Suppliers of hand-held air scissors, and machine builders who bolt the same air bodies to robot wrists and cutting stations, need an exchangeable scissors blade set. It cuts steel band, plastic sheet and cord. Users swap it when it is blunt, so it is a mid-priced wearing item, but it must cut cleanly without adjustment on the day it is fitted.

The air body exists already. It has a 7 mm slot with an M4 cross screw. Behind the screw is a round-topped recess of 3.5 mm radius, its crest 3.1 mm above the screw, running from 22 to 32 mm behind it. With the scissors open, the piston meets the set 39 mm behind the screw and 27 mm below it. It pushes upward and forward, 35° from vertical, with up to 420 N. It only pushes, so the set must open by itself.

The set works in dusty workshops at about one stroke a second and gets a drop of oil by hand. The maker is a hand-tool blade shop. Tooling must pay for itself at the volume below, and there is no fitter to set each joint by feel.

| Target | Limit |
|---|---|
| Yearly volume | 4,000 sets |
| Length | at most 125 mm |
| Height, open | at most 42 mm |
| Width | at most 20 mm |
| Mass | at most 100 g |
| Opening at the tips | at least 20 mm |
| Usable cutting edge | at least 35 mm |
| Hardest work | steel band 15 x 0.5 mm, laid in the throat |
| Load to withstand, piston stalled | 940 N in the throat, 260 N at the tips |

**Design reasoning**

**What the piston gives and the band takes**

The air body fixes where the push arrives, so I place the pivot first. I put it 9.5 mm ahead of the cross screw and 19.7 mm below it. The piston's line of force then passes 36 mm from the pivot, and 420 N gives 15 N m.

The band sets the demand. It lies along the edge from about 16 to 31 mm ahead of the pivot. At the far end of that cut the edges cross at about 15°. With a shear strength near 670 MPa the force is 0.5² × 670 / (2 × tan 15°), about 310 N. At 31 mm that is 9.6 N m. What is left there for friction and the return spring depends on the piston's arm. At the tips the edges cross at only about 8° and the same band would need over 500 N, so band belongs in the throat.

**One blade moves**

Both blades could swing, but then a third piece would have to carry the pivot and fit the slot. Instead one half stays still. It carries the lower blade, the pivot hub, a 7 mm plate for the slot and a round-topped tang for the recess. The other half is the upper blade and a long lever in one rigid piece.

The fixed tip lies 57.5 mm from the pivot. A swing of 20° would leave only about 19 mm between the tips, so I take 25°, which gives about 24 mm.

**Two halves, thin in front and thick behind**

Each blade and its hub are 3.5 mm thick, so the two together match the 7 mm plate and lever. I could cut both halves from 7 mm plate, but half the thickness would then have to be milled off every blade and hub. At 4,000 sets a year forging dies should pay. The dies part in the plane where the blades meet, with 5° of draft each way. Each blade lies in one die and each tail in both. Machining is kept to the faces that fit, slide, stop or cut, and the clearances beside them.

The steel is O1. It hardens in oil, and I take it to 58 HRC.

The worst bending in the blades comes from 260 N at the tips. On the moving blade the weakest section is about 22 mm ahead of the pivot, where the bevel is at full width. There 260 N × 37 mm on a section modulus of about 33 mm³ gives roughly 300 MPa. The fixed blade is a little deeper and sees about 240 MPa, somewhat more where its bevel ends in a square step. The lever is weakest at its spring pin hole, where 9.8 N m on about 33 mm³ again gives roughly 300 MPa. The fixed neck carries about 14 N m on a section 3.0 × 17.9 mm, or some 90 MPa. All of this is low against a tensile strength of about 2,000 MPa at 58 HRC, even if the pin hole trebles its stress. The sharp inner corner of the square step is not covered.

**Keeping the edges together**

Scissors fold thin sheet if the edges stand apart. Ahead of its flat hub I grind each inner face to a shallow arc that stands 0.1 mm past the shear plane at the tip. The closing blades spring each other aside and so press together where they cross. I estimate 6 to 15 N there, to be confirmed by cutting.

Each edge has a broad 20° bevel about 8 mm wide, finished with a narrow one that leaves a 60° edge.

**A pivot that nobody has to set**

The usual answer is a plain bolt through both hubs, with the nut set by feel and locked. Tightened properly to 6 N m, an M6 nut pulls with about 5.5 kN. On two faces at about 5 mm mean radius, with a friction coefficient of 0.15, that takes about 8 N m to turn, over half of what the piston has and far more than a return spring could overcome. Such a nut must stay loose, and I have no fitter to judge how loose.

So I use a shoulder bolt. Its 6.19 mm pilot enters the fixed hub, and the nut clamps that hub alone against the shoulder. The moving hub turns on an 8.97 mm journal in a 9 mm bore. Piston and work together put 1,300 N on it. Between the bore's chamfers 2.9 mm bears, so the pressure is 1,300 / (8.97 × 2.9) = 50 MPa, which suits a case-hardened, ground and oiled journal.

A wave washer under the bolt head presses on a hardened thrust washer with about 50 N. It holds the hubs together and takes up wear. A collar on the bolt stands 0.03 mm off the moving hub, so a heavy cut cannot lift the blade further. Two ground lengths set that gap, and no adjustment does.

**Opening by itself**

The 50 N on two faces costs about 50 × 2 × 0.15 × 8 mm = 0.12 N m of friction, and the return spring must beat that when it is weakest.

A torsion spring round the pivot is tempting. Even for 0.27 N m it needs 1.4 mm wire to stay near 1,000 MPa, and two turns take 2.8 mm. The pivot is already 17.7 mm wide over head and bolt end, and the limit is 20 mm.

A compression spring between the tails costs no width. It has 1.0 mm wire, 8.8 mm outside diameter and 5.5 active turns, which gives 3.9 N/mm. It is 23 mm long free, 19.4 mm open and 10.6 mm shut, so it pushes with 14 N open and 48 N shut. Open, its moment is about 0.27 N m, twice the friction.

It stands over a 3 × 8 mm slotted pin in each tail. The pin holes are 2.7 and 3.6 mm deep, which leaves the pins 0.9 mm apart when shut.

**Stops on ground flats**

Shut, the lever meets the heel below the tang with the tips about 1.2 mm past each other. Open, the moving blade's back meets the wall where the fixed neck thickens. All the stop faces are machined, so the travel does not depend on the forging's tolerance.

**Putting it together and changing it**

One pin is driven into each half. The spring goes over the fixed pin, then the moving half's pin enters its free end and presses it home until the holes line up. The bolt, carrying its two washers, goes in from the moving side. A small washer and the M6 nut follow, tightened to 6 N m while a screwdriver holds the bolt.

The nut, washers and pins are stock items, and a spring maker coils the spring. There are no cables or hoses. To change the set, the user takes out the cross screw and draws the tang from the body. With the nut off and the bolt drawn out, the halves part and the spring can be changed.

**Check against the brief**

- **Length:** met, 110 mm.
- **Height, open:** met, 37.5 mm.
- **Width:** met, 17.7 mm.
- **Mass:** about 90 g by estimate, to be weighed.
- **Opening at the tips:** met, about 24 mm.
- **Usable edge:** met, about 41 mm.
- **Fit in the air body:** nominal only. The plate is 7 mm thick, the screw hole 4.1 mm, and the tang ends 31.7 mm behind the screw with its crest 3.1 mm above it. That leaves no clearance across the slot or over the crest, so I need the body's tolerances to size plate and tang.
- **Stall loads:** not shown at the fixed blade's square step, which needs a radius and a notch calculation. The other sections of both halves hold, with a nominal stress of roughly 300 MPa at the worst.
- **Band 15 x 0.5 mm:** to be tested. The 15 N m holds with the blades open, and the piston's arm changes as the lever rises, so the moment about 8° before shut has to be worked out first.
- **Opening by itself:** to be tested, since the margin rests on oiled faces. In dust, too, their friction coefficient must stay below about 0.3.
- **No setting by hand:** met at the pivot, where ground lengths fix the 0.03 mm gap. A clean first cut is to be tested, and the bow corrected if sheet folds.
- **Volume and price:** the processes suit 4,000 a year, but the set is not costed. Whether the dies pay must be worked out before release.

The spring is the weak spot. Shut, its corrected shear stress is about 1,140 MPa, and over the full 25° it swings by about 800 MPa. That is beyond endless life even for peened wire, and at one stroke a second the cycles mount quickly. Two more turns would bring the swing down only to about 600 MPa and leave 1.1 mm before the coils touch when shut, so its life stays open. Spring and seats must be redrawn for a lower swing, and the buyer asked how many strokes it has to last. An air body that limits the opening to 15 mm would bring the swing down to about 520 MPa, but miss the 20 mm asked for.

design.py (build123d, millimetres) builds the pieces and their assembly, and ends with product, the parts list, where each made piece names the folder of its shop programs. Its other words: bodies: what moves as one, the first standing still; joins: how the copies of a body hold; joints: a tree, each at 0 in the pose drawn; flexible: thin and springy; stops: copies that meet at the end of a range; springs: their two ends; order: each copy with the way it comes from, and how far; show: about six seconds of the product at work; stands: false if it is held, hung or bolted down; mounted: what a wall, door or bench holds; part_of: the larger machine; yearly: how many are made in a year; spec: the ratings, loads, sizes and flows of such a product; tools: tool points with their payload.

FILE: design.py
"""Blade set for air scissors: a fixed and a moving blade on one bolt, held open by a coil spring."""
from math import cos, radians, sin, tan

from build123d import *


# Both blades have the pivot as origin, X to the rear, the shear plane at Z = 0 and the nut toward +Z.
# The moving blade's sizes hold for the shut scissors.
OPENING = 25  # degrees from open to shut
HALF = 3.5  # thickness of a blade and its hub
DRAFT = 5  # forging draft, both ways from the shear plane
BACK = 9  # pivot to the back of either blade
EDGE_BREAK = 0.4
SKIM = 0.4  # ground off the parting ridge where the blades stop against each other
FAR = 70  # beyond either end of a blade

# Cutting edges
BEVEL_ANGLE = 20  # gives a bevel 8 wide
HONE_ANGLE = 60  # included angle of the edge itself
HONE_HEIGHT = 0.7
LAND = HONE_HEIGHT * (1 - tan(radians(BEVEL_ANGLE)) / tan(radians(HONE_ANGLE)))  # what the broad bevel leaves at the edge
PLUNGE_X = -9.4  # where the fixed blade's bevel ends at the hub
HONE_END_X, HONE_END_R = -13.5, 3  # the fixed edge is sharp to behind the crossing of the open blades, and fades out in an arc

# Ahead of its flat hub each inner face is ground to an arc that stands past the shear plane at the tip.
# The closing blades spring each other aside, and so press together where their edges cross, with 6 to 15 N.
BOW_X, BOW, BOW_R = -13, 0.1, 12000  # where the arc begins, its height at the tip and its radius
HONE_FOOT = -BOW - 0.05  # the hone reaches through the bowed face, so the edge is sharp to the tip

# Spring seats, which lie parallel when the blades are shut
SEAT_ANGLE = 22
UPPER_SEAT, LOWER_SEAT = 9, -1.6  # from the pivot, square to the seats
PIN_ARM = 20  # pivot to the pins, along the seats
UPPER_PIN_DEPTH, LOWER_PIN_DEPTH = 2.7, 3.6  # the pins stay 0.9 apart when shut
DRILL_POINT = 118

# Fixed blade
FIXED_TIP_X, HUB_REAR = -57.5, 10
MOUNT_AT, MOUNT_D = (9.5, 19.7), 4.1  # for the M4 cross screw of the air body
PLATE_UNDER, SHOULDER_X = 15.6, 29
TANG_TOP, TANG_END = 22.8, 41.2
TANG_RUN_OUT = 2.3
LAP_TOP = BACK + 0.4  # clears the moving blade's back when shut
LAP_FRONT, LAP_REAR = -16, HUB_REAR + 2  # the lap runs out on both sides of the neck
RIDE_TOP = 6.2  # the ground inner face ends here
LAP_RELIEF, LAP_ROOT_R = 0.5, 0.4  # grinding relief at the foot of the lap's wall
HOLE_CHAMFER, MOUNT_CHAMFER = 0.3, 0.2
PILOT_HOLE_D, PILOT_MOUTH = 6.2, 0.4  # H7; its inner chamfer clears the root of the bolt's pilot

# Moving blade
LEVER_TOP = 2  # from the pivot, square to the seats
LEVER_END = 52.9  # along the seats
NOTCH_FRONT, NOTCH_REAR = 14.9, 25.3  # along the seats
LEVER_EDGE_R = 1
BELLY_R = 3.6  # round underside of the lever
RAMP_AT, RAMP_ANGLE = (46.6, -6.5), 38  # ground flat that the piston runs on, along and to the seats
STEP_X = 12.7  # where the lever thickens
COVE_D = 6.35
COVE_RELIEF = 0.3  # under the ground face, so that it clears the forged rim of the fixed hub by 0.2
BORE_D = 9  # H6

# Pivot: a shoulder bolt, piloted in the fixed hub. The nut, at 6 N m, clamps that hub alone against the shoulder, so nothing is set by hand.
# The moving blade turns on the journal. A wave washer holds it against the fixed blade, and the bolt's collar stops it from lifting in the cut.
THREAD_D, THREAD_PITCH = 6, 1  # ISO metric M6
NUT_FLATS, NUT_HEIGHT, NUT_FACE_D, NUT_CHAMFER_ANGLE, NUT_MOUTH = 10, 5.2, 9.6, 30, 0.3  # ISO 4032
NUT_CLOCK = 11
NUT_WASHER = (6.5, 11.5, 0.8)  # bore, outside, thickness; former JIS small series
THRUST_WASHER = (12, 17, 1)
WAVE_WASHER, WAVES = (12.2, 16, 0.3), 3
WAVE_FREE, WAVE_FITTED = 1.4, 1  # heights; it presses with 50 N at a third of its travel
WAVE_DRAWN = WAVE_FITTED + 0.2
HEAD_D, HEAD_HEIGHT, HEAD_CHAMFER = 16, 2.5, 0.5
SLOT_WIDTH, SLOT_DEPTH = 1.8, 1.6  # for an ISO 2380 screwdriver of 1.6 x 10, which holds the bolt while the nut is tightened
GRIP = WAVE_FITTED + THRUST_WASHER[2] + HALF  # head to the shoulder, which lies in the shear plane
END_PLAY = 0.03  # between collar and moving hub; the journal's length and the hub's thickness are each ground within 0.005
COLLAR_D, COLLAR_END = THRUST_WASHER[0] - 0.1, GRIP - HALF - END_PLAY  # centres both washers
JOURNAL_D, JOURNAL_ROOT_R = BORE_D - 0.03, 0.2
PILOT_D, PILOT_END, PILOT_ROOT_R = PILOT_HOLE_D - 0.01, GRIP + 2.4, 0.3
STEP_CHAMFER = 0.3  # lead-in on each step of the bolt
THREAD_START = PILOT_END + THREAD_PITCH  # after its run-out, one pitch short of the nut
BOLT_LENGTH, TIP_CHAMFER = GRIP + HALF + NUT_WASHER[2] + NUT_HEIGHT + 0.2, 0.7  # ends just past the nut

# Return spring and its pins
WIRE_D, SPRING_D = 1, 8.8
SPRING_TURNS, ACTIVE_TURNS = 7.5, 5.5
CLOSED_TURNS, CLOSED_PITCH = 1.2, WIRE_D + 0.15  # at each end
SPRING_FREE = 23  # 14 N at 19.4 long when open, twice what the pivot's friction takes; 48 N at 10.6 when shut; solid at 7.5
FOOT_ARM, HEAD_ARM = PIN_ARM + 0.5, PIN_ARM + 1.4  # the splayed seats push it rearward on its pins
PIN_D = 3  # ISO 8752
PIN_LENGTH, PIN_WALL, PIN_SLIT = 8, 0.6, 0.3
PIN_OVERSIZE = 0.05

PIVOT_HEIGHT = 10.8


def turned(x, y, angle):
    """A point turned about the pivot."""
    a = radians(angle)
    return x * cos(a) - y * sin(a), x * sin(a) + y * cos(a)


def seat(along, up):
    """A point given along and square to the spring seats."""
    return turned(along, up, SEAT_ANGLE)


# Outlines in the shear plane, as corners (x, y, radius)
BROW, THROAT, FIXED_TIP = (1.7, 25, 6.5), (-7.5, 4.3, 19), (FIXED_TIP_X, 0.8, 0.9)
FIXED_BACK = [(FIXED_TIP_X, -1.9, 1.5), (-45.5, -BACK, 38), (HUB_REAR, -BACK, 8)]
FIXED_TAIL = [
    (HUB_REAR, UPPER_SEAT / cos(radians(SEAT_ANGLE)) + HUB_REAR * tan(radians(SEAT_ANGLE)), 4),  # neck
    (*seat(26.7, UPPER_SEAT), 1.2),  # rear of the spring seat
    (22.7, PLATE_UNDER, 1.5),
    (34.5, PLATE_UNDER, 1.5),  # heel, which stops the lever
    (TANG_END, 20.8, 1.5),
]
PLATE_TOP = (TANG_END, 26.2, 1.5)

MOVING_TIP_X, MOVING_EDGE = -59, (-0.3, -2.9)  # the edge's Y at the tip and level with the fixed blade's plunge
CHOIL = 1.2  # the edge is ground so far back from the forged outline
BEVEL_RUN_OUT, HONE_RUN_OUT = (-22, 6), (-15, 8)  # X and radius of the arcs in which both bevels fade into the hub
MOVING_HUB = (-3.5, -9.4, 5)
MOVING_FRONT = [
    (-43.9, BACK + SKIM, 50),
    (MOVING_TIP_X, 1.9, 1.5),
    (MOVING_TIP_X, MOVING_EDGE[0] - CHOIL, 1.5),
    (-7.4, MOVING_EDGE[1] - CHOIL, 6),  # throat
    MOVING_HUB,
]
BELLY = [(*seat(10.2, -10.4), 20), (*seat(48.9, -6.2), 3)]
LEVER = [
    *BELLY,
    (*seat(LEVER_END, -3.1), 1.5),  # the ramp is cut from here back to the belly
    (*seat(LEVER_END, -0.3), 1.5),  # nose
    (*seat(46, LEVER_TOP + SKIM), 5),
    (*seat(NOTCH_REAR, LEVER_TOP + SKIM), 1.5),
    (*seat(NOTCH_REAR, LOWER_SEAT), 0.8),
    (*seat(NOTCH_FRONT, LOWER_SEAT), 0.8),
    (*seat(NOTCH_FRONT, LEVER_TOP), 1.5),
    (6.2, BACK + SKIM, 6),
]

# The lap's wall: its front part stops the back of the opening blade
LAP_CORNER = ((BACK - LAP_TOP * cos(radians(OPENING))) / sin(radians(OPENING)), LAP_TOP)
LAP_WALL = [(LAP_REAR, LAP_TOP), LAP_CORNER, turned(LAP_FRONT, BACK, -OPENING)]

# Each pin's Y points out of its seat
UPPER_PIN = Location((*seat(PIN_ARM, UPPER_SEAT), 0), SEAT_ANGLE + 180)
LOWER_PIN = Location((*seat(PIN_ARM, LOWER_SEAT), 0), SEAT_ANGLE)
RAMP = Location((*seat(*RAMP_AT), 0), SEAT_ANGLE + RAMP_ANGLE)
OPEN = Rot(0, 0, -OPENING)

# The plane in which lever and heel meet, behind the spring; its Y points from the lever to the heel
SHUT_STOP = Location((*seat(PIN_ARM, LEVER_TOP), 0), SEAT_ANGLE)

# The return spring's ends with the blades open; each Y points out of its seat
SPRING_FOOT = OPEN * Location((*seat(FOOT_ARM, LOWER_SEAT), 0), SEAT_ANGLE)
SPRING_HEAD = Location((*seat(HEAD_ARM, UPPER_SEAT), 0), SEAT_ANGLE + 180)
SPRING_SPAN = SPRING_HEAD.position - SPRING_FOOT.position
SPRING_PLACE = Plane(SPRING_FOOT.position, x_dir=(SPRING_SPAN.Y, -SPRING_SPAN.X, 0), z_dir=SPRING_SPAN).location


def profile(corners):
    """A closed outline with rounded corners."""
    with BuildSketch() as sketch:
        Polygon(*[corner[:2] for corner in corners], align=None)
        for x, y, radius in corners:
            fillet(sketch.vertices().sort_by_distance((x, y, 0))[0], radius)
    return sketch.sketch


def forged(corners, height, edge_r):
    """What one die forms above the parting: drafted walls and a rounded rim."""
    with BuildPart() as half:
        extrude(profile(corners), amount=height)
        draft(half.faces().filter_by(Plane.XY, reverse=True), Plane.XY, DRAFT)
        fillet(half.edges().group_by(Axis.Z)[-1], edge_r)
    return half.part


def fixed_edge(end_x):
    """The fixed blade's edge, from beyond its tip into the throat."""
    brow, throat, tip = (Vector(corner[:2]) for corner in (BROW, THROAT, FIXED_TIP))
    with BuildLine() as line:
        FilletPolyline(tip + (tip - throat).normalized() * 2, throat, brow, radius=THROAT[2])
        split(bisect_by=Plane.YZ.offset(end_x), keep=Keep.BOTTOM)
    return line.wire()


def fixed_hone():
    """The wheel's path along the fixed blade's edge; in the throat it swings out of the metal."""
    edge = fixed_edge(HONE_END_X)
    with BuildLine() as line:
        add(edge)
        JernArc(edge @ 1, edge % 1, HONE_END_R, 45)
    return line.wire()


def moving_edge(end_x, radius):
    """The wheel's path along the moving blade's edge, from beyond its tip; at end_x it swings out of the metal."""
    tip, root = Vector(MOVING_TIP_X, MOVING_EDGE[0]), Vector(PLUNGE_X, MOVING_EDGE[1])
    with BuildLine() as line:
        edge = Line(tip + (tip - root).normalized() * 2, tip + (root - tip) * (end_x - tip.X) / (root.X - tip.X))
        JernArc(edge @ 1, edge % 1, radius, -90)
    return line.wire()


def bow(side, tip_x):
    """The arc of a blade's inner face as (x, z), from its hub to just beyond its tip; side is 1 for a blade above the shear plane."""
    with BuildLine() as line:
        RadiusArc((BOW_X, 0), (tip_x - 0.5, -side * BOW), -side * BOW_R)
    return line.edge()


def lap(side, tip_x, rear_x):
    """The room in front of a blade's inner face, which is flat at the hub and bowed toward the tip."""
    arc, floor = bow(side, tip_x), -side * 3 * HALF
    with BuildPart() as room:
        with BuildSketch(Plane.XZ):
            with BuildLine():
                add(arc)
                Polyline(arc @ 1, ((arc @ 1).X, floor), (rear_x, floor), (rear_x, 0), arc @ 0)
            make_face()
        extrude(amount=FAR, both=True)
    return room.part


def bevel(edge, side, angle, land):
    """What a wheel takes off a blade above the shear plane; side is 1 if the blade lies toward +Y of its edge."""
    slope, top, way = tan(radians(angle)), HALF + 0.5, edge % 0
    with BuildPart() as wheel:
        with BuildSketch(Plane(edge @ 0, x_dir=(-way.Y, way.X, 0), z_dir=way)):
            Polygon((-2 * side, land - 2 * slope), (side * (top - land) / slope, top), (-2 * side, top), align=None)
        sweep(path=edge)
    return wheel.part


def pin_hole(depth):
    """A drilled hole for a spring pin, from its seat down Y."""
    r = PIN_D / 2
    with BuildPart() as hole:
        with BuildSketch():
            Polygon((0, 1), (0, -depth - r / tan(radians(DRILL_POINT / 2))), (r, -depth), (r, -HOLE_CHAMFER), (r + HOLE_CHAMFER + 1, 1), align=None)
        revolve(axis=Axis.Y)
    return hole.part


def belly():
    """What the round underside takes off the lever."""
    start, end = (Vector(corner[:2]) for corner in BELLY)
    way = (end - start).normalized()
    with BuildPart() as corners:
        with BuildSketch(Plane(start, x_dir=(-way.Y, way.X, 0), z_dir=way)):
            r = BELLY_R
            Polygon((-r, -2 * r), (3 * r, -2 * r), (r, -r), (r, r), (3 * r, 2 * r), (-r, 2 * r), align=None)
            with Locations((BELLY_R, 0)):
                Circle(BELLY_R, mode=Mode.SUBTRACT)
        extrude(amount=FAR, both=True)
    return corners.part


def make_fixed_blade():
    with BuildPart() as blade:
        add(forged([BROW, THROAT, FIXED_TIP, *FIXED_BACK, *FIXED_TAIL, PLATE_TOP], HALF, EDGE_BREAK))
        mirror(about=Plane.XY)

        # Lap in which the moving blade swings, with a grinding relief along its wall
        with BuildPart(mode=Mode.SUBTRACT):
            with BuildSketch():
                Polygon(*LAP_WALL, (-FAR, LAP_WALL[-1][1]), (-FAR, -FAR), (LAP_REAR, -FAR), align=None)
            extrude(amount=-2 * HALF)
            add(lap(1, FIXED_TIP_X, LAP_REAR + 1), mode=Mode.INTERSECT)
        with BuildPart(mode=Mode.SUBTRACT) as relief:
            with BuildSketch():
                Polygon(*LAP_WALL, (LAP_FRONT, RIDE_TOP), (LAP_REAR, RIDE_TOP), align=None)
            extrude(amount=LAP_RELIEF)
            fillet(relief.edges().group_by(Axis.Z)[-1], LAP_ROOT_R)

        # Broad bevel, which follows the throat up to the plunge, and the edge itself
        with BuildPart(mode=Mode.SUBTRACT):
            add(bevel(fixed_edge(PLUNGE_X + 2), -1, BEVEL_ANGLE, LAND))
            split(bisect_by=Plane.YZ.offset(PLUNGE_X), keep=Keep.BOTTOM)
        add(bevel(fixed_hone(), -1, HONE_ANGLE, HONE_FOOT), mode=Mode.SUBTRACT)

        # Round top of the tang, running out into the shoulder of the plate
        with BuildSketch(Plane.XZ.offset(HALF - TANG_TOP)) as round_top:
            with Locations((SHOULDER_X, HALF)):
                Rectangle(FAR, 3 * HALF, align=Align.MIN)
            fillet(round_top.vertices().group_by(Axis.X)[0].sort_by(Axis.Y)[0], TANG_RUN_OUT)
        revolve(axis=Axis((0, TANG_TOP - HALF, 0), (-1, 0, 0)), revolution_arc=180, mode=Mode.SUBTRACT)

        # Flat on the heel, which stops the lever with the tips 1.2 past each other
        with BuildSketch(Plane(SHUT_STOP)):
            Rectangle(FAR, 2 * SKIM, align=(Align.MIN, Align.MAX))
        extrude(amount=2 * HALF, both=True, mode=Mode.SUBTRACT)

        # Ground hole for the bolt's pilot
        for face, mouth in ((Plane.XY.offset(HALF), HOLE_CHAMFER), (-Plane.XY, PILOT_MOUTH)):
            with Locations(face):
                CounterSinkHole(PILOT_HOLE_D / 2, PILOT_HOLE_D / 2 + mouth, counter_sink_angle=90)
        for face in (Plane((*MOUNT_AT, HALF)), -Plane((*MOUNT_AT, -HALF))):
            with Locations(face):
                CounterSinkHole(MOUNT_D / 2, MOUNT_D / 2 + MOUNT_CHAMFER, counter_sink_angle=90)
        with Locations(UPPER_PIN):
            add(pin_hole(UPPER_PIN_DEPTH), mode=Mode.SUBTRACT)
    return blade.part


def make_moving_blade():
    with BuildPart() as blade:
        add(forged([*MOVING_FRONT, *LEVER], HALF, EDGE_BREAK).mirror(Plane.XY))
        add(forged([*MOVING_FRONT, *LEVER], HALF, LEVER_EDGE_R))
        add(belly(), mode=Mode.SUBTRACT)

        # Lap for the fixed hub, which ends in a cove
        cove_x, cove_z = STEP_X - COVE_D / 2, COVE_D / 2 - COVE_RELIEF
        add(lap(-1, MOVING_TIP_X, cove_x), mode=Mode.SUBTRACT)
        with BuildSketch(Plane.XZ):
            with Locations((cove_x, cove_z)):
                Circle(COVE_D / 2)
                Rectangle(COVE_D, HALF, align=(Align.CENTER, Align.MIN))
        extrude(amount=FAR, both=True, mode=Mode.SUBTRACT)

        # Bevels on the far face, which run out without a step
        for run_out, angle, land in ((BEVEL_RUN_OUT, BEVEL_ANGLE, LAND), (HONE_RUN_OUT, HONE_ANGLE, HONE_FOOT)):
            add(bevel(moving_edge(*run_out), 1, angle, land).mirror(Plane.XY), mode=Mode.SUBTRACT)

        # Flats on the back and on top of the lever, which are the open and the shut stop
        with BuildSketch():
            with Locations((STEP_X, BACK)):
                Rectangle(FAR, 2 * SKIM, align=(Align.MAX, Align.MIN))
            with Locations(SHUT_STOP):
                Rectangle(FAR, 2 * SKIM, align=Align.MIN)
        extrude(amount=2 * HALF, both=True, mode=Mode.SUBTRACT)

        # Ramp under the nose
        split(bisect_by=Plane(RAMP * Plane.ZX.location), keep=Keep.TOP)

        for face in (Plane.XY, -Plane.XY.offset(-HALF)):
            with Locations(face):
                CounterSinkHole(BORE_D / 2, BORE_D / 2 + HOLE_CHAMFER, counter_sink_angle=90)
        with Locations(LOWER_PIN):
            add(pin_hole(LOWER_PIN_DEPTH), mode=Mode.SUBTRACT)
    return blade.part


def make_pivot_bolt():
    """The origin lies under the head; the shank points to +Z."""
    head, collar, journal, pilot, thread = (d / 2 for d in (HEAD_D, COLLAR_D, JOURNAL_D, PILOT_D, THREAD_D))
    with BuildPart() as bolt:
        with BuildSketch(Plane.XZ) as section:
            Polygon(
                (0, -HEAD_HEIGHT), (head - HEAD_CHAMFER, -HEAD_HEIGHT), (head, HEAD_CHAMFER - HEAD_HEIGHT), (head, -STEP_CHAMFER), (head - STEP_CHAMFER, 0),
                (collar, 0), (collar, COLLAR_END - STEP_CHAMFER), (collar - STEP_CHAMFER, COLLAR_END),
                (journal, COLLAR_END), (journal, GRIP - STEP_CHAMFER), (journal - STEP_CHAMFER, GRIP),
                (pilot, GRIP), (pilot, PILOT_END - STEP_CHAMFER), (thread, PILOT_END),
                (thread, BOLT_LENGTH - TIP_CHAMFER), (thread - TIP_CHAMFER, BOLT_LENGTH), (0, BOLT_LENGTH), align=None)
            for root, radius in (((collar, 0), JOURNAL_ROOT_R), ((journal, COLLAR_END), JOURNAL_ROOT_R), ((pilot, GRIP), PILOT_ROOT_R)):
                fillet(section.vertices().sort_by_distance((*root, 0))[0], radius)
        revolve(axis=Axis.Z)
        with BuildSketch(Plane.XY.offset(-HEAD_HEIGHT)):
            Rectangle(2 * HEAD_D, SLOT_WIDTH)
        extrude(amount=SLOT_DEPTH, mode=Mode.SUBTRACT)
    return bolt.part


def make_nut():
    bore, mouth, face = THREAD_D / 2, THREAD_D / 2 + NUT_MOUTH, NUT_FACE_D / 2
    rim = face + NUT_HEIGHT / 2 / tan(radians(NUT_CHAMFER_ANGLE))
    with BuildPart() as nut:
        with BuildSketch():
            RegularPolygon(NUT_FLATS / 2, 6, major_radius=False)
        extrude(amount=NUT_HEIGHT)
        with BuildSketch(Plane.XZ):
            Polygon((mouth, 0), (face, 0), (rim, NUT_HEIGHT / 2), (face, NUT_HEIGHT), (mouth, NUT_HEIGHT), (bore, NUT_HEIGHT - NUT_MOUTH), (bore, NUT_MOUTH), align=None)
        revolve(axis=Axis.Z, mode=Mode.INTERSECT)
    return nut.part


def washer(bore, outside, thickness):
    with BuildPart() as ring:
        with BuildSketch():
            Circle(outside / 2)
            Circle(bore / 2, mode=Mode.SUBTRACT)
        extrude(amount=thickness)
    return ring.part


def make_nut_washer():
    return washer(*NUT_WASHER)


def make_thrust_washer():
    return washer(*THRUST_WASHER)


def make_wave_washer():
    """Its troughs lie on Z = 0."""
    bore, outside, thickness = WAVE_WASHER
    swing = (WAVE_DRAWN - thickness) / 2
    with BuildPart() as ring:
        with BuildLine() as rims:
            for d in (bore, outside):
                Spline([(*turned(d / 2, 0, angle), swing * (1 - cos(radians(WAVES * angle)))) for angle in range(0, 360, 10)], periodic=True)
        extrude(Face.make_surface_from_curves(*rims.edges()), amount=thickness, dir=(0, 0, 1))
    return ring.part


def make_spring_pin():
    with BuildPart() as pin:
        with BuildSketch():
            Circle((PIN_D + PIN_OVERSIZE) / 2)
        extrude(amount=PIN_LENGTH)
        chamfer(pin.edges().filter_by(GeomType.CIRCLE), HOLE_CHAMFER)
        with BuildSketch():
            Circle(PIN_D / 2 - PIN_WALL)
            Rectangle(PIN_SLIT, PIN_D, align=(Align.CENTER, Align.MIN))
        extrude(amount=PIN_LENGTH, mode=Mode.SUBTRACT)
    return pin.part


def make_return_spring():
    """Right-handed, with closed and ground ends."""
    # It stands along Z, bowed as its splayed seats hold it; free, it is straight
    foot, head = (SPRING_PLACE.inverse() * end for end in (SPRING_FOOT, SPRING_HEAD))
    spine = Edge.make_spline([foot.position, head.position], tangents=[foot.y_axis.direction, -head.y_axis.direction])
    open_turns = SPRING_TURNS - 2 * CLOSED_TURNS
    pitch = (spine.length - 2 * CLOSED_TURNS * CLOSED_PITCH) / open_turns
    points = []
    for angle in range(0, int(360 * SPRING_TURNS) + 1, 30):
        working = min(max(angle / 360 - CLOSED_TURNS, 0), open_turns)
        share = (working * pitch + (angle / 360 - working) * CLOSED_PITCH) / spine.length
        x, y = turned((SPRING_D - WIRE_D) / 2, 0, angle)
        way = spine % share
        points.append(spine @ share + Vector(way.Z * x, y, -way.X * x))
    with BuildPart() as spring:
        with BuildLine():
            coil = Spline(points)
        with BuildSketch(Plane(coil @ 0, z_dir=coil % 0)):
            Circle(WIRE_D / 2)
        sweep(path=coil)
        for end in (foot, head):
            split(bisect_by=Plane(end * Plane.ZX.location), keep=Keep.TOP)
    return spring.part


STAND = Location((0, 0, PIVOT_HEIGHT), (90, 0, 0))
UNDER_HUB = STAND * Pos(0, 0, -HALF) * Rot(180, 0, 0)
UPRIGHT = Rot(-90, 0, 0)


def at(x, y, z=0):
    """A point of the fixed blade, in the product."""
    return list((STAND * Pos(x, y, z)).position)


if __name__ == "__main__":
    pin = make_spring_pin()
    assembly = Compound(children=[
        STAND * make_fixed_blade(),  # Fixed blade-1
        STAND * OPEN * make_moving_blade(),  # Moving blade-1
        STAND * Pos(0, 0, -GRIP) * make_pivot_bolt(),  # Pivot bolt-1
        UNDER_HUB * make_thrust_washer(),  # Thrust washer-1
        UNDER_HUB * Pos(0, 0, THRUST_WASHER[2]) * make_wave_washer(),  # Wave washer-1
        STAND * Pos(0, 0, HALF) * make_nut_washer(),  # Nut washer-1
        STAND * Pos(0, 0, HALF + NUT_WASHER[2]) * Rot(0, 0, NUT_CLOCK) * make_nut(),  # Nut-1
        STAND * UPPER_PIN * Pos(0, -UPPER_PIN_DEPTH, 0) * UPRIGHT * pin,  # Spring pin-1
        STAND * OPEN * LOWER_PIN * Pos(0, -LOWER_PIN_DEPTH, 0) * UPRIGHT * pin,  # Spring pin-2
        STAND * SPRING_PLACE * make_return_spring(),  # Return spring-1
    ])

NEAR, FAR_SIDE = [0, -1, 0], [0, 1, 0]

# The set has no drive of its own: the piston of the air body, which is sold apart, lifts the lever.
product = {
    "name": "Air scissors blade set",
    "yearly": 4000,
    "part_of": "air scissors",
    "stands": False,
    "mounted": ["Fixed blade-1"],  # the air body holds it only by the cross screw, the plate and the tang
    "pieces": {
        "Fixed blade": {"folder": "fixed_blade", "material": "tool steel O1", "finish": "steel"},
        "Moving blade": {"folder": "moving_blade", "material": "tool steel O1", "finish": "steel"},
        "Pivot bolt": {"folder": "pivot_bolt", "material": "case-hardening steel 16MnCr5", "finish": "blackened steel",
                       "threads": [{"male": True, "d": THREAD_D, "pitch": THREAD_PITCH, "from": [0, 0, THREAD_START], "to": [0, 0, BOLT_LENGTH]}]},
        "Nut": {"bought": "ISO4032 M6", "finish": "zinc steel"},
        "Nut washer": {"bought": "small plain washer M6, former JIS, 6.5 x 11.5 x 0.8", "material": "steel", "finish": "zinc steel"},
        "Thrust washer": {"bought": "hardened and ground shim washer 12 x 17 x 1", "material": "steel", "finish": "steel"},
        "Wave washer": {"bought": f"wave washer 12.2 x 16 x 0.3, {WAVES} waves, {WAVE_FREE} high when free", "material": "spring steel", "finish": "blackened steel", "flexible": True},
        "Spring pin": {"bought": "slotted spring pin ISO 8752 3 x 8", "material": "spring steel", "finish": "steel"},
        # A spring maker coils it to these sizes; it is no stock number
        "Return spring": {"bought": f"compression spring {WIRE_D} x {SPRING_D} x {SPRING_FREE}, {ACTIVE_TURNS} active coils, ends closed and ground, music wire DH, shot peened and preset",
                          "material": "spring steel", "finish": "#6b5b4b steel"},
    },
    "bodies": {"fixed": ["Fixed blade-1"], "moving": ["Moving blade-1", "Spring pin-2"]},
    "joins": [["Spring pin-1", "Fixed blade-1", "press"], ["Spring pin-2", "Moving blade-1", "press"]],
    "joints": [{"name": "shear", "type": "hinge", "on": "fixed", "moves": "moving", "at": at(0, 0), "axis": NEAR, "range": [0, OPENING]}],
    "stops": [{"joint": "shear", "at": angle, "between": ["Moving blade-1", "Fixed blade-1"]} for angle in (0, OPENING)],
    "springs": [{"copy": "Return spring-1", "from": ["moving", at(*SPRING_FOOT.position)], "to": ["fixed", at(*SPRING_HEAD.position)]}],
    "order": [
        {"put": ["Fixed blade-1"]},
        {"put": ["Spring pin-1"], "from": list((STAND * UPPER_PIN).y_axis.direction), "travel": 10},
        {"put": ["Return spring-1"], "from": list((STAND * UPPER_PIN).y_axis.direction), "travel": 10},  # free, with the fixed half lying on its plate's top
        {"group": "moving half", "steps": [
            {"put": ["Moving blade-1"]},
            {"put": ["Spring pin-2"], "from": list((STAND * OPEN * LOWER_PIN).y_axis.direction), "travel": 10}]},
        # Its pin enters the free end of the spring and presses it home, with 14 N, until the holes line up
        {"put": ["@moving half"], "path": [[4.4, 0.5, -4], [0, 0, -6], [0, 15, 0]]},
        {"group": "pivot", "steps": [
            {"put": ["Pivot bolt-1"]},
            *({"put": [ring], "from": NEAR, "travel": 20} for ring in ("Wave washer-1", "Thrust washer-1"))]},
        {"put": ["@pivot"], "from": FAR_SIDE, "travel": 20},
        {"put": ["Nut washer-1"], "from": NEAR, "travel": 10},
        {"put": ["Nut-1"], "from": NEAR, "travel": 10},
    ],
    "tools": [{"on": "Fixed blade-1", "at": at(*FIXED_TIP[:2]), "payload_kg": 0}],  # it cuts and carries nothing
    "show": [{"move": {"shear": angle}, "seconds": seconds} for angle, seconds in ((OPENING, 1.5), (0, 1.5), (OPENING, 0.7), (0, 0.8), (OPENING, 0.7), (0, 0.8))],
    "spec": {
        "size": [110, None, 37.5],
        "grams": 90,
        # The air body's piston presses on the ramp with 15 N m about the pivot, which is 940 N on work in the throat and 260 N at the tips
        "loads": [
            {"on": "Moving blade-1", "newtons": 420, "way": list((STAND * OPEN * RAMP).y_axis.direction), "at": list((STAND * OPEN * RAMP * Pos(3, 0, 0)).position)},
            {"on": "Fixed blade-1", "newtons": 940, "way": [0, 0, -1], "at": at(-15.1, 4.3)},
            {"on": "Fixed blade-1", "newtons": 260, "way": [0, 0, -1], "at": at(-55, 1)},
            {"on": "Moving blade-1", "newtons": 260, "way": list((STAND * OPEN).y_axis.direction), "at": at(*turned(-55, 0, -OPENING))},
            {"on": "Pivot bolt-1", "newtons": 1300, "way": [0, 0, 1], "at": at(0, -JOURNAL_D / 2, -HALF / 2)},  # piston and work together
        ],
    },
}
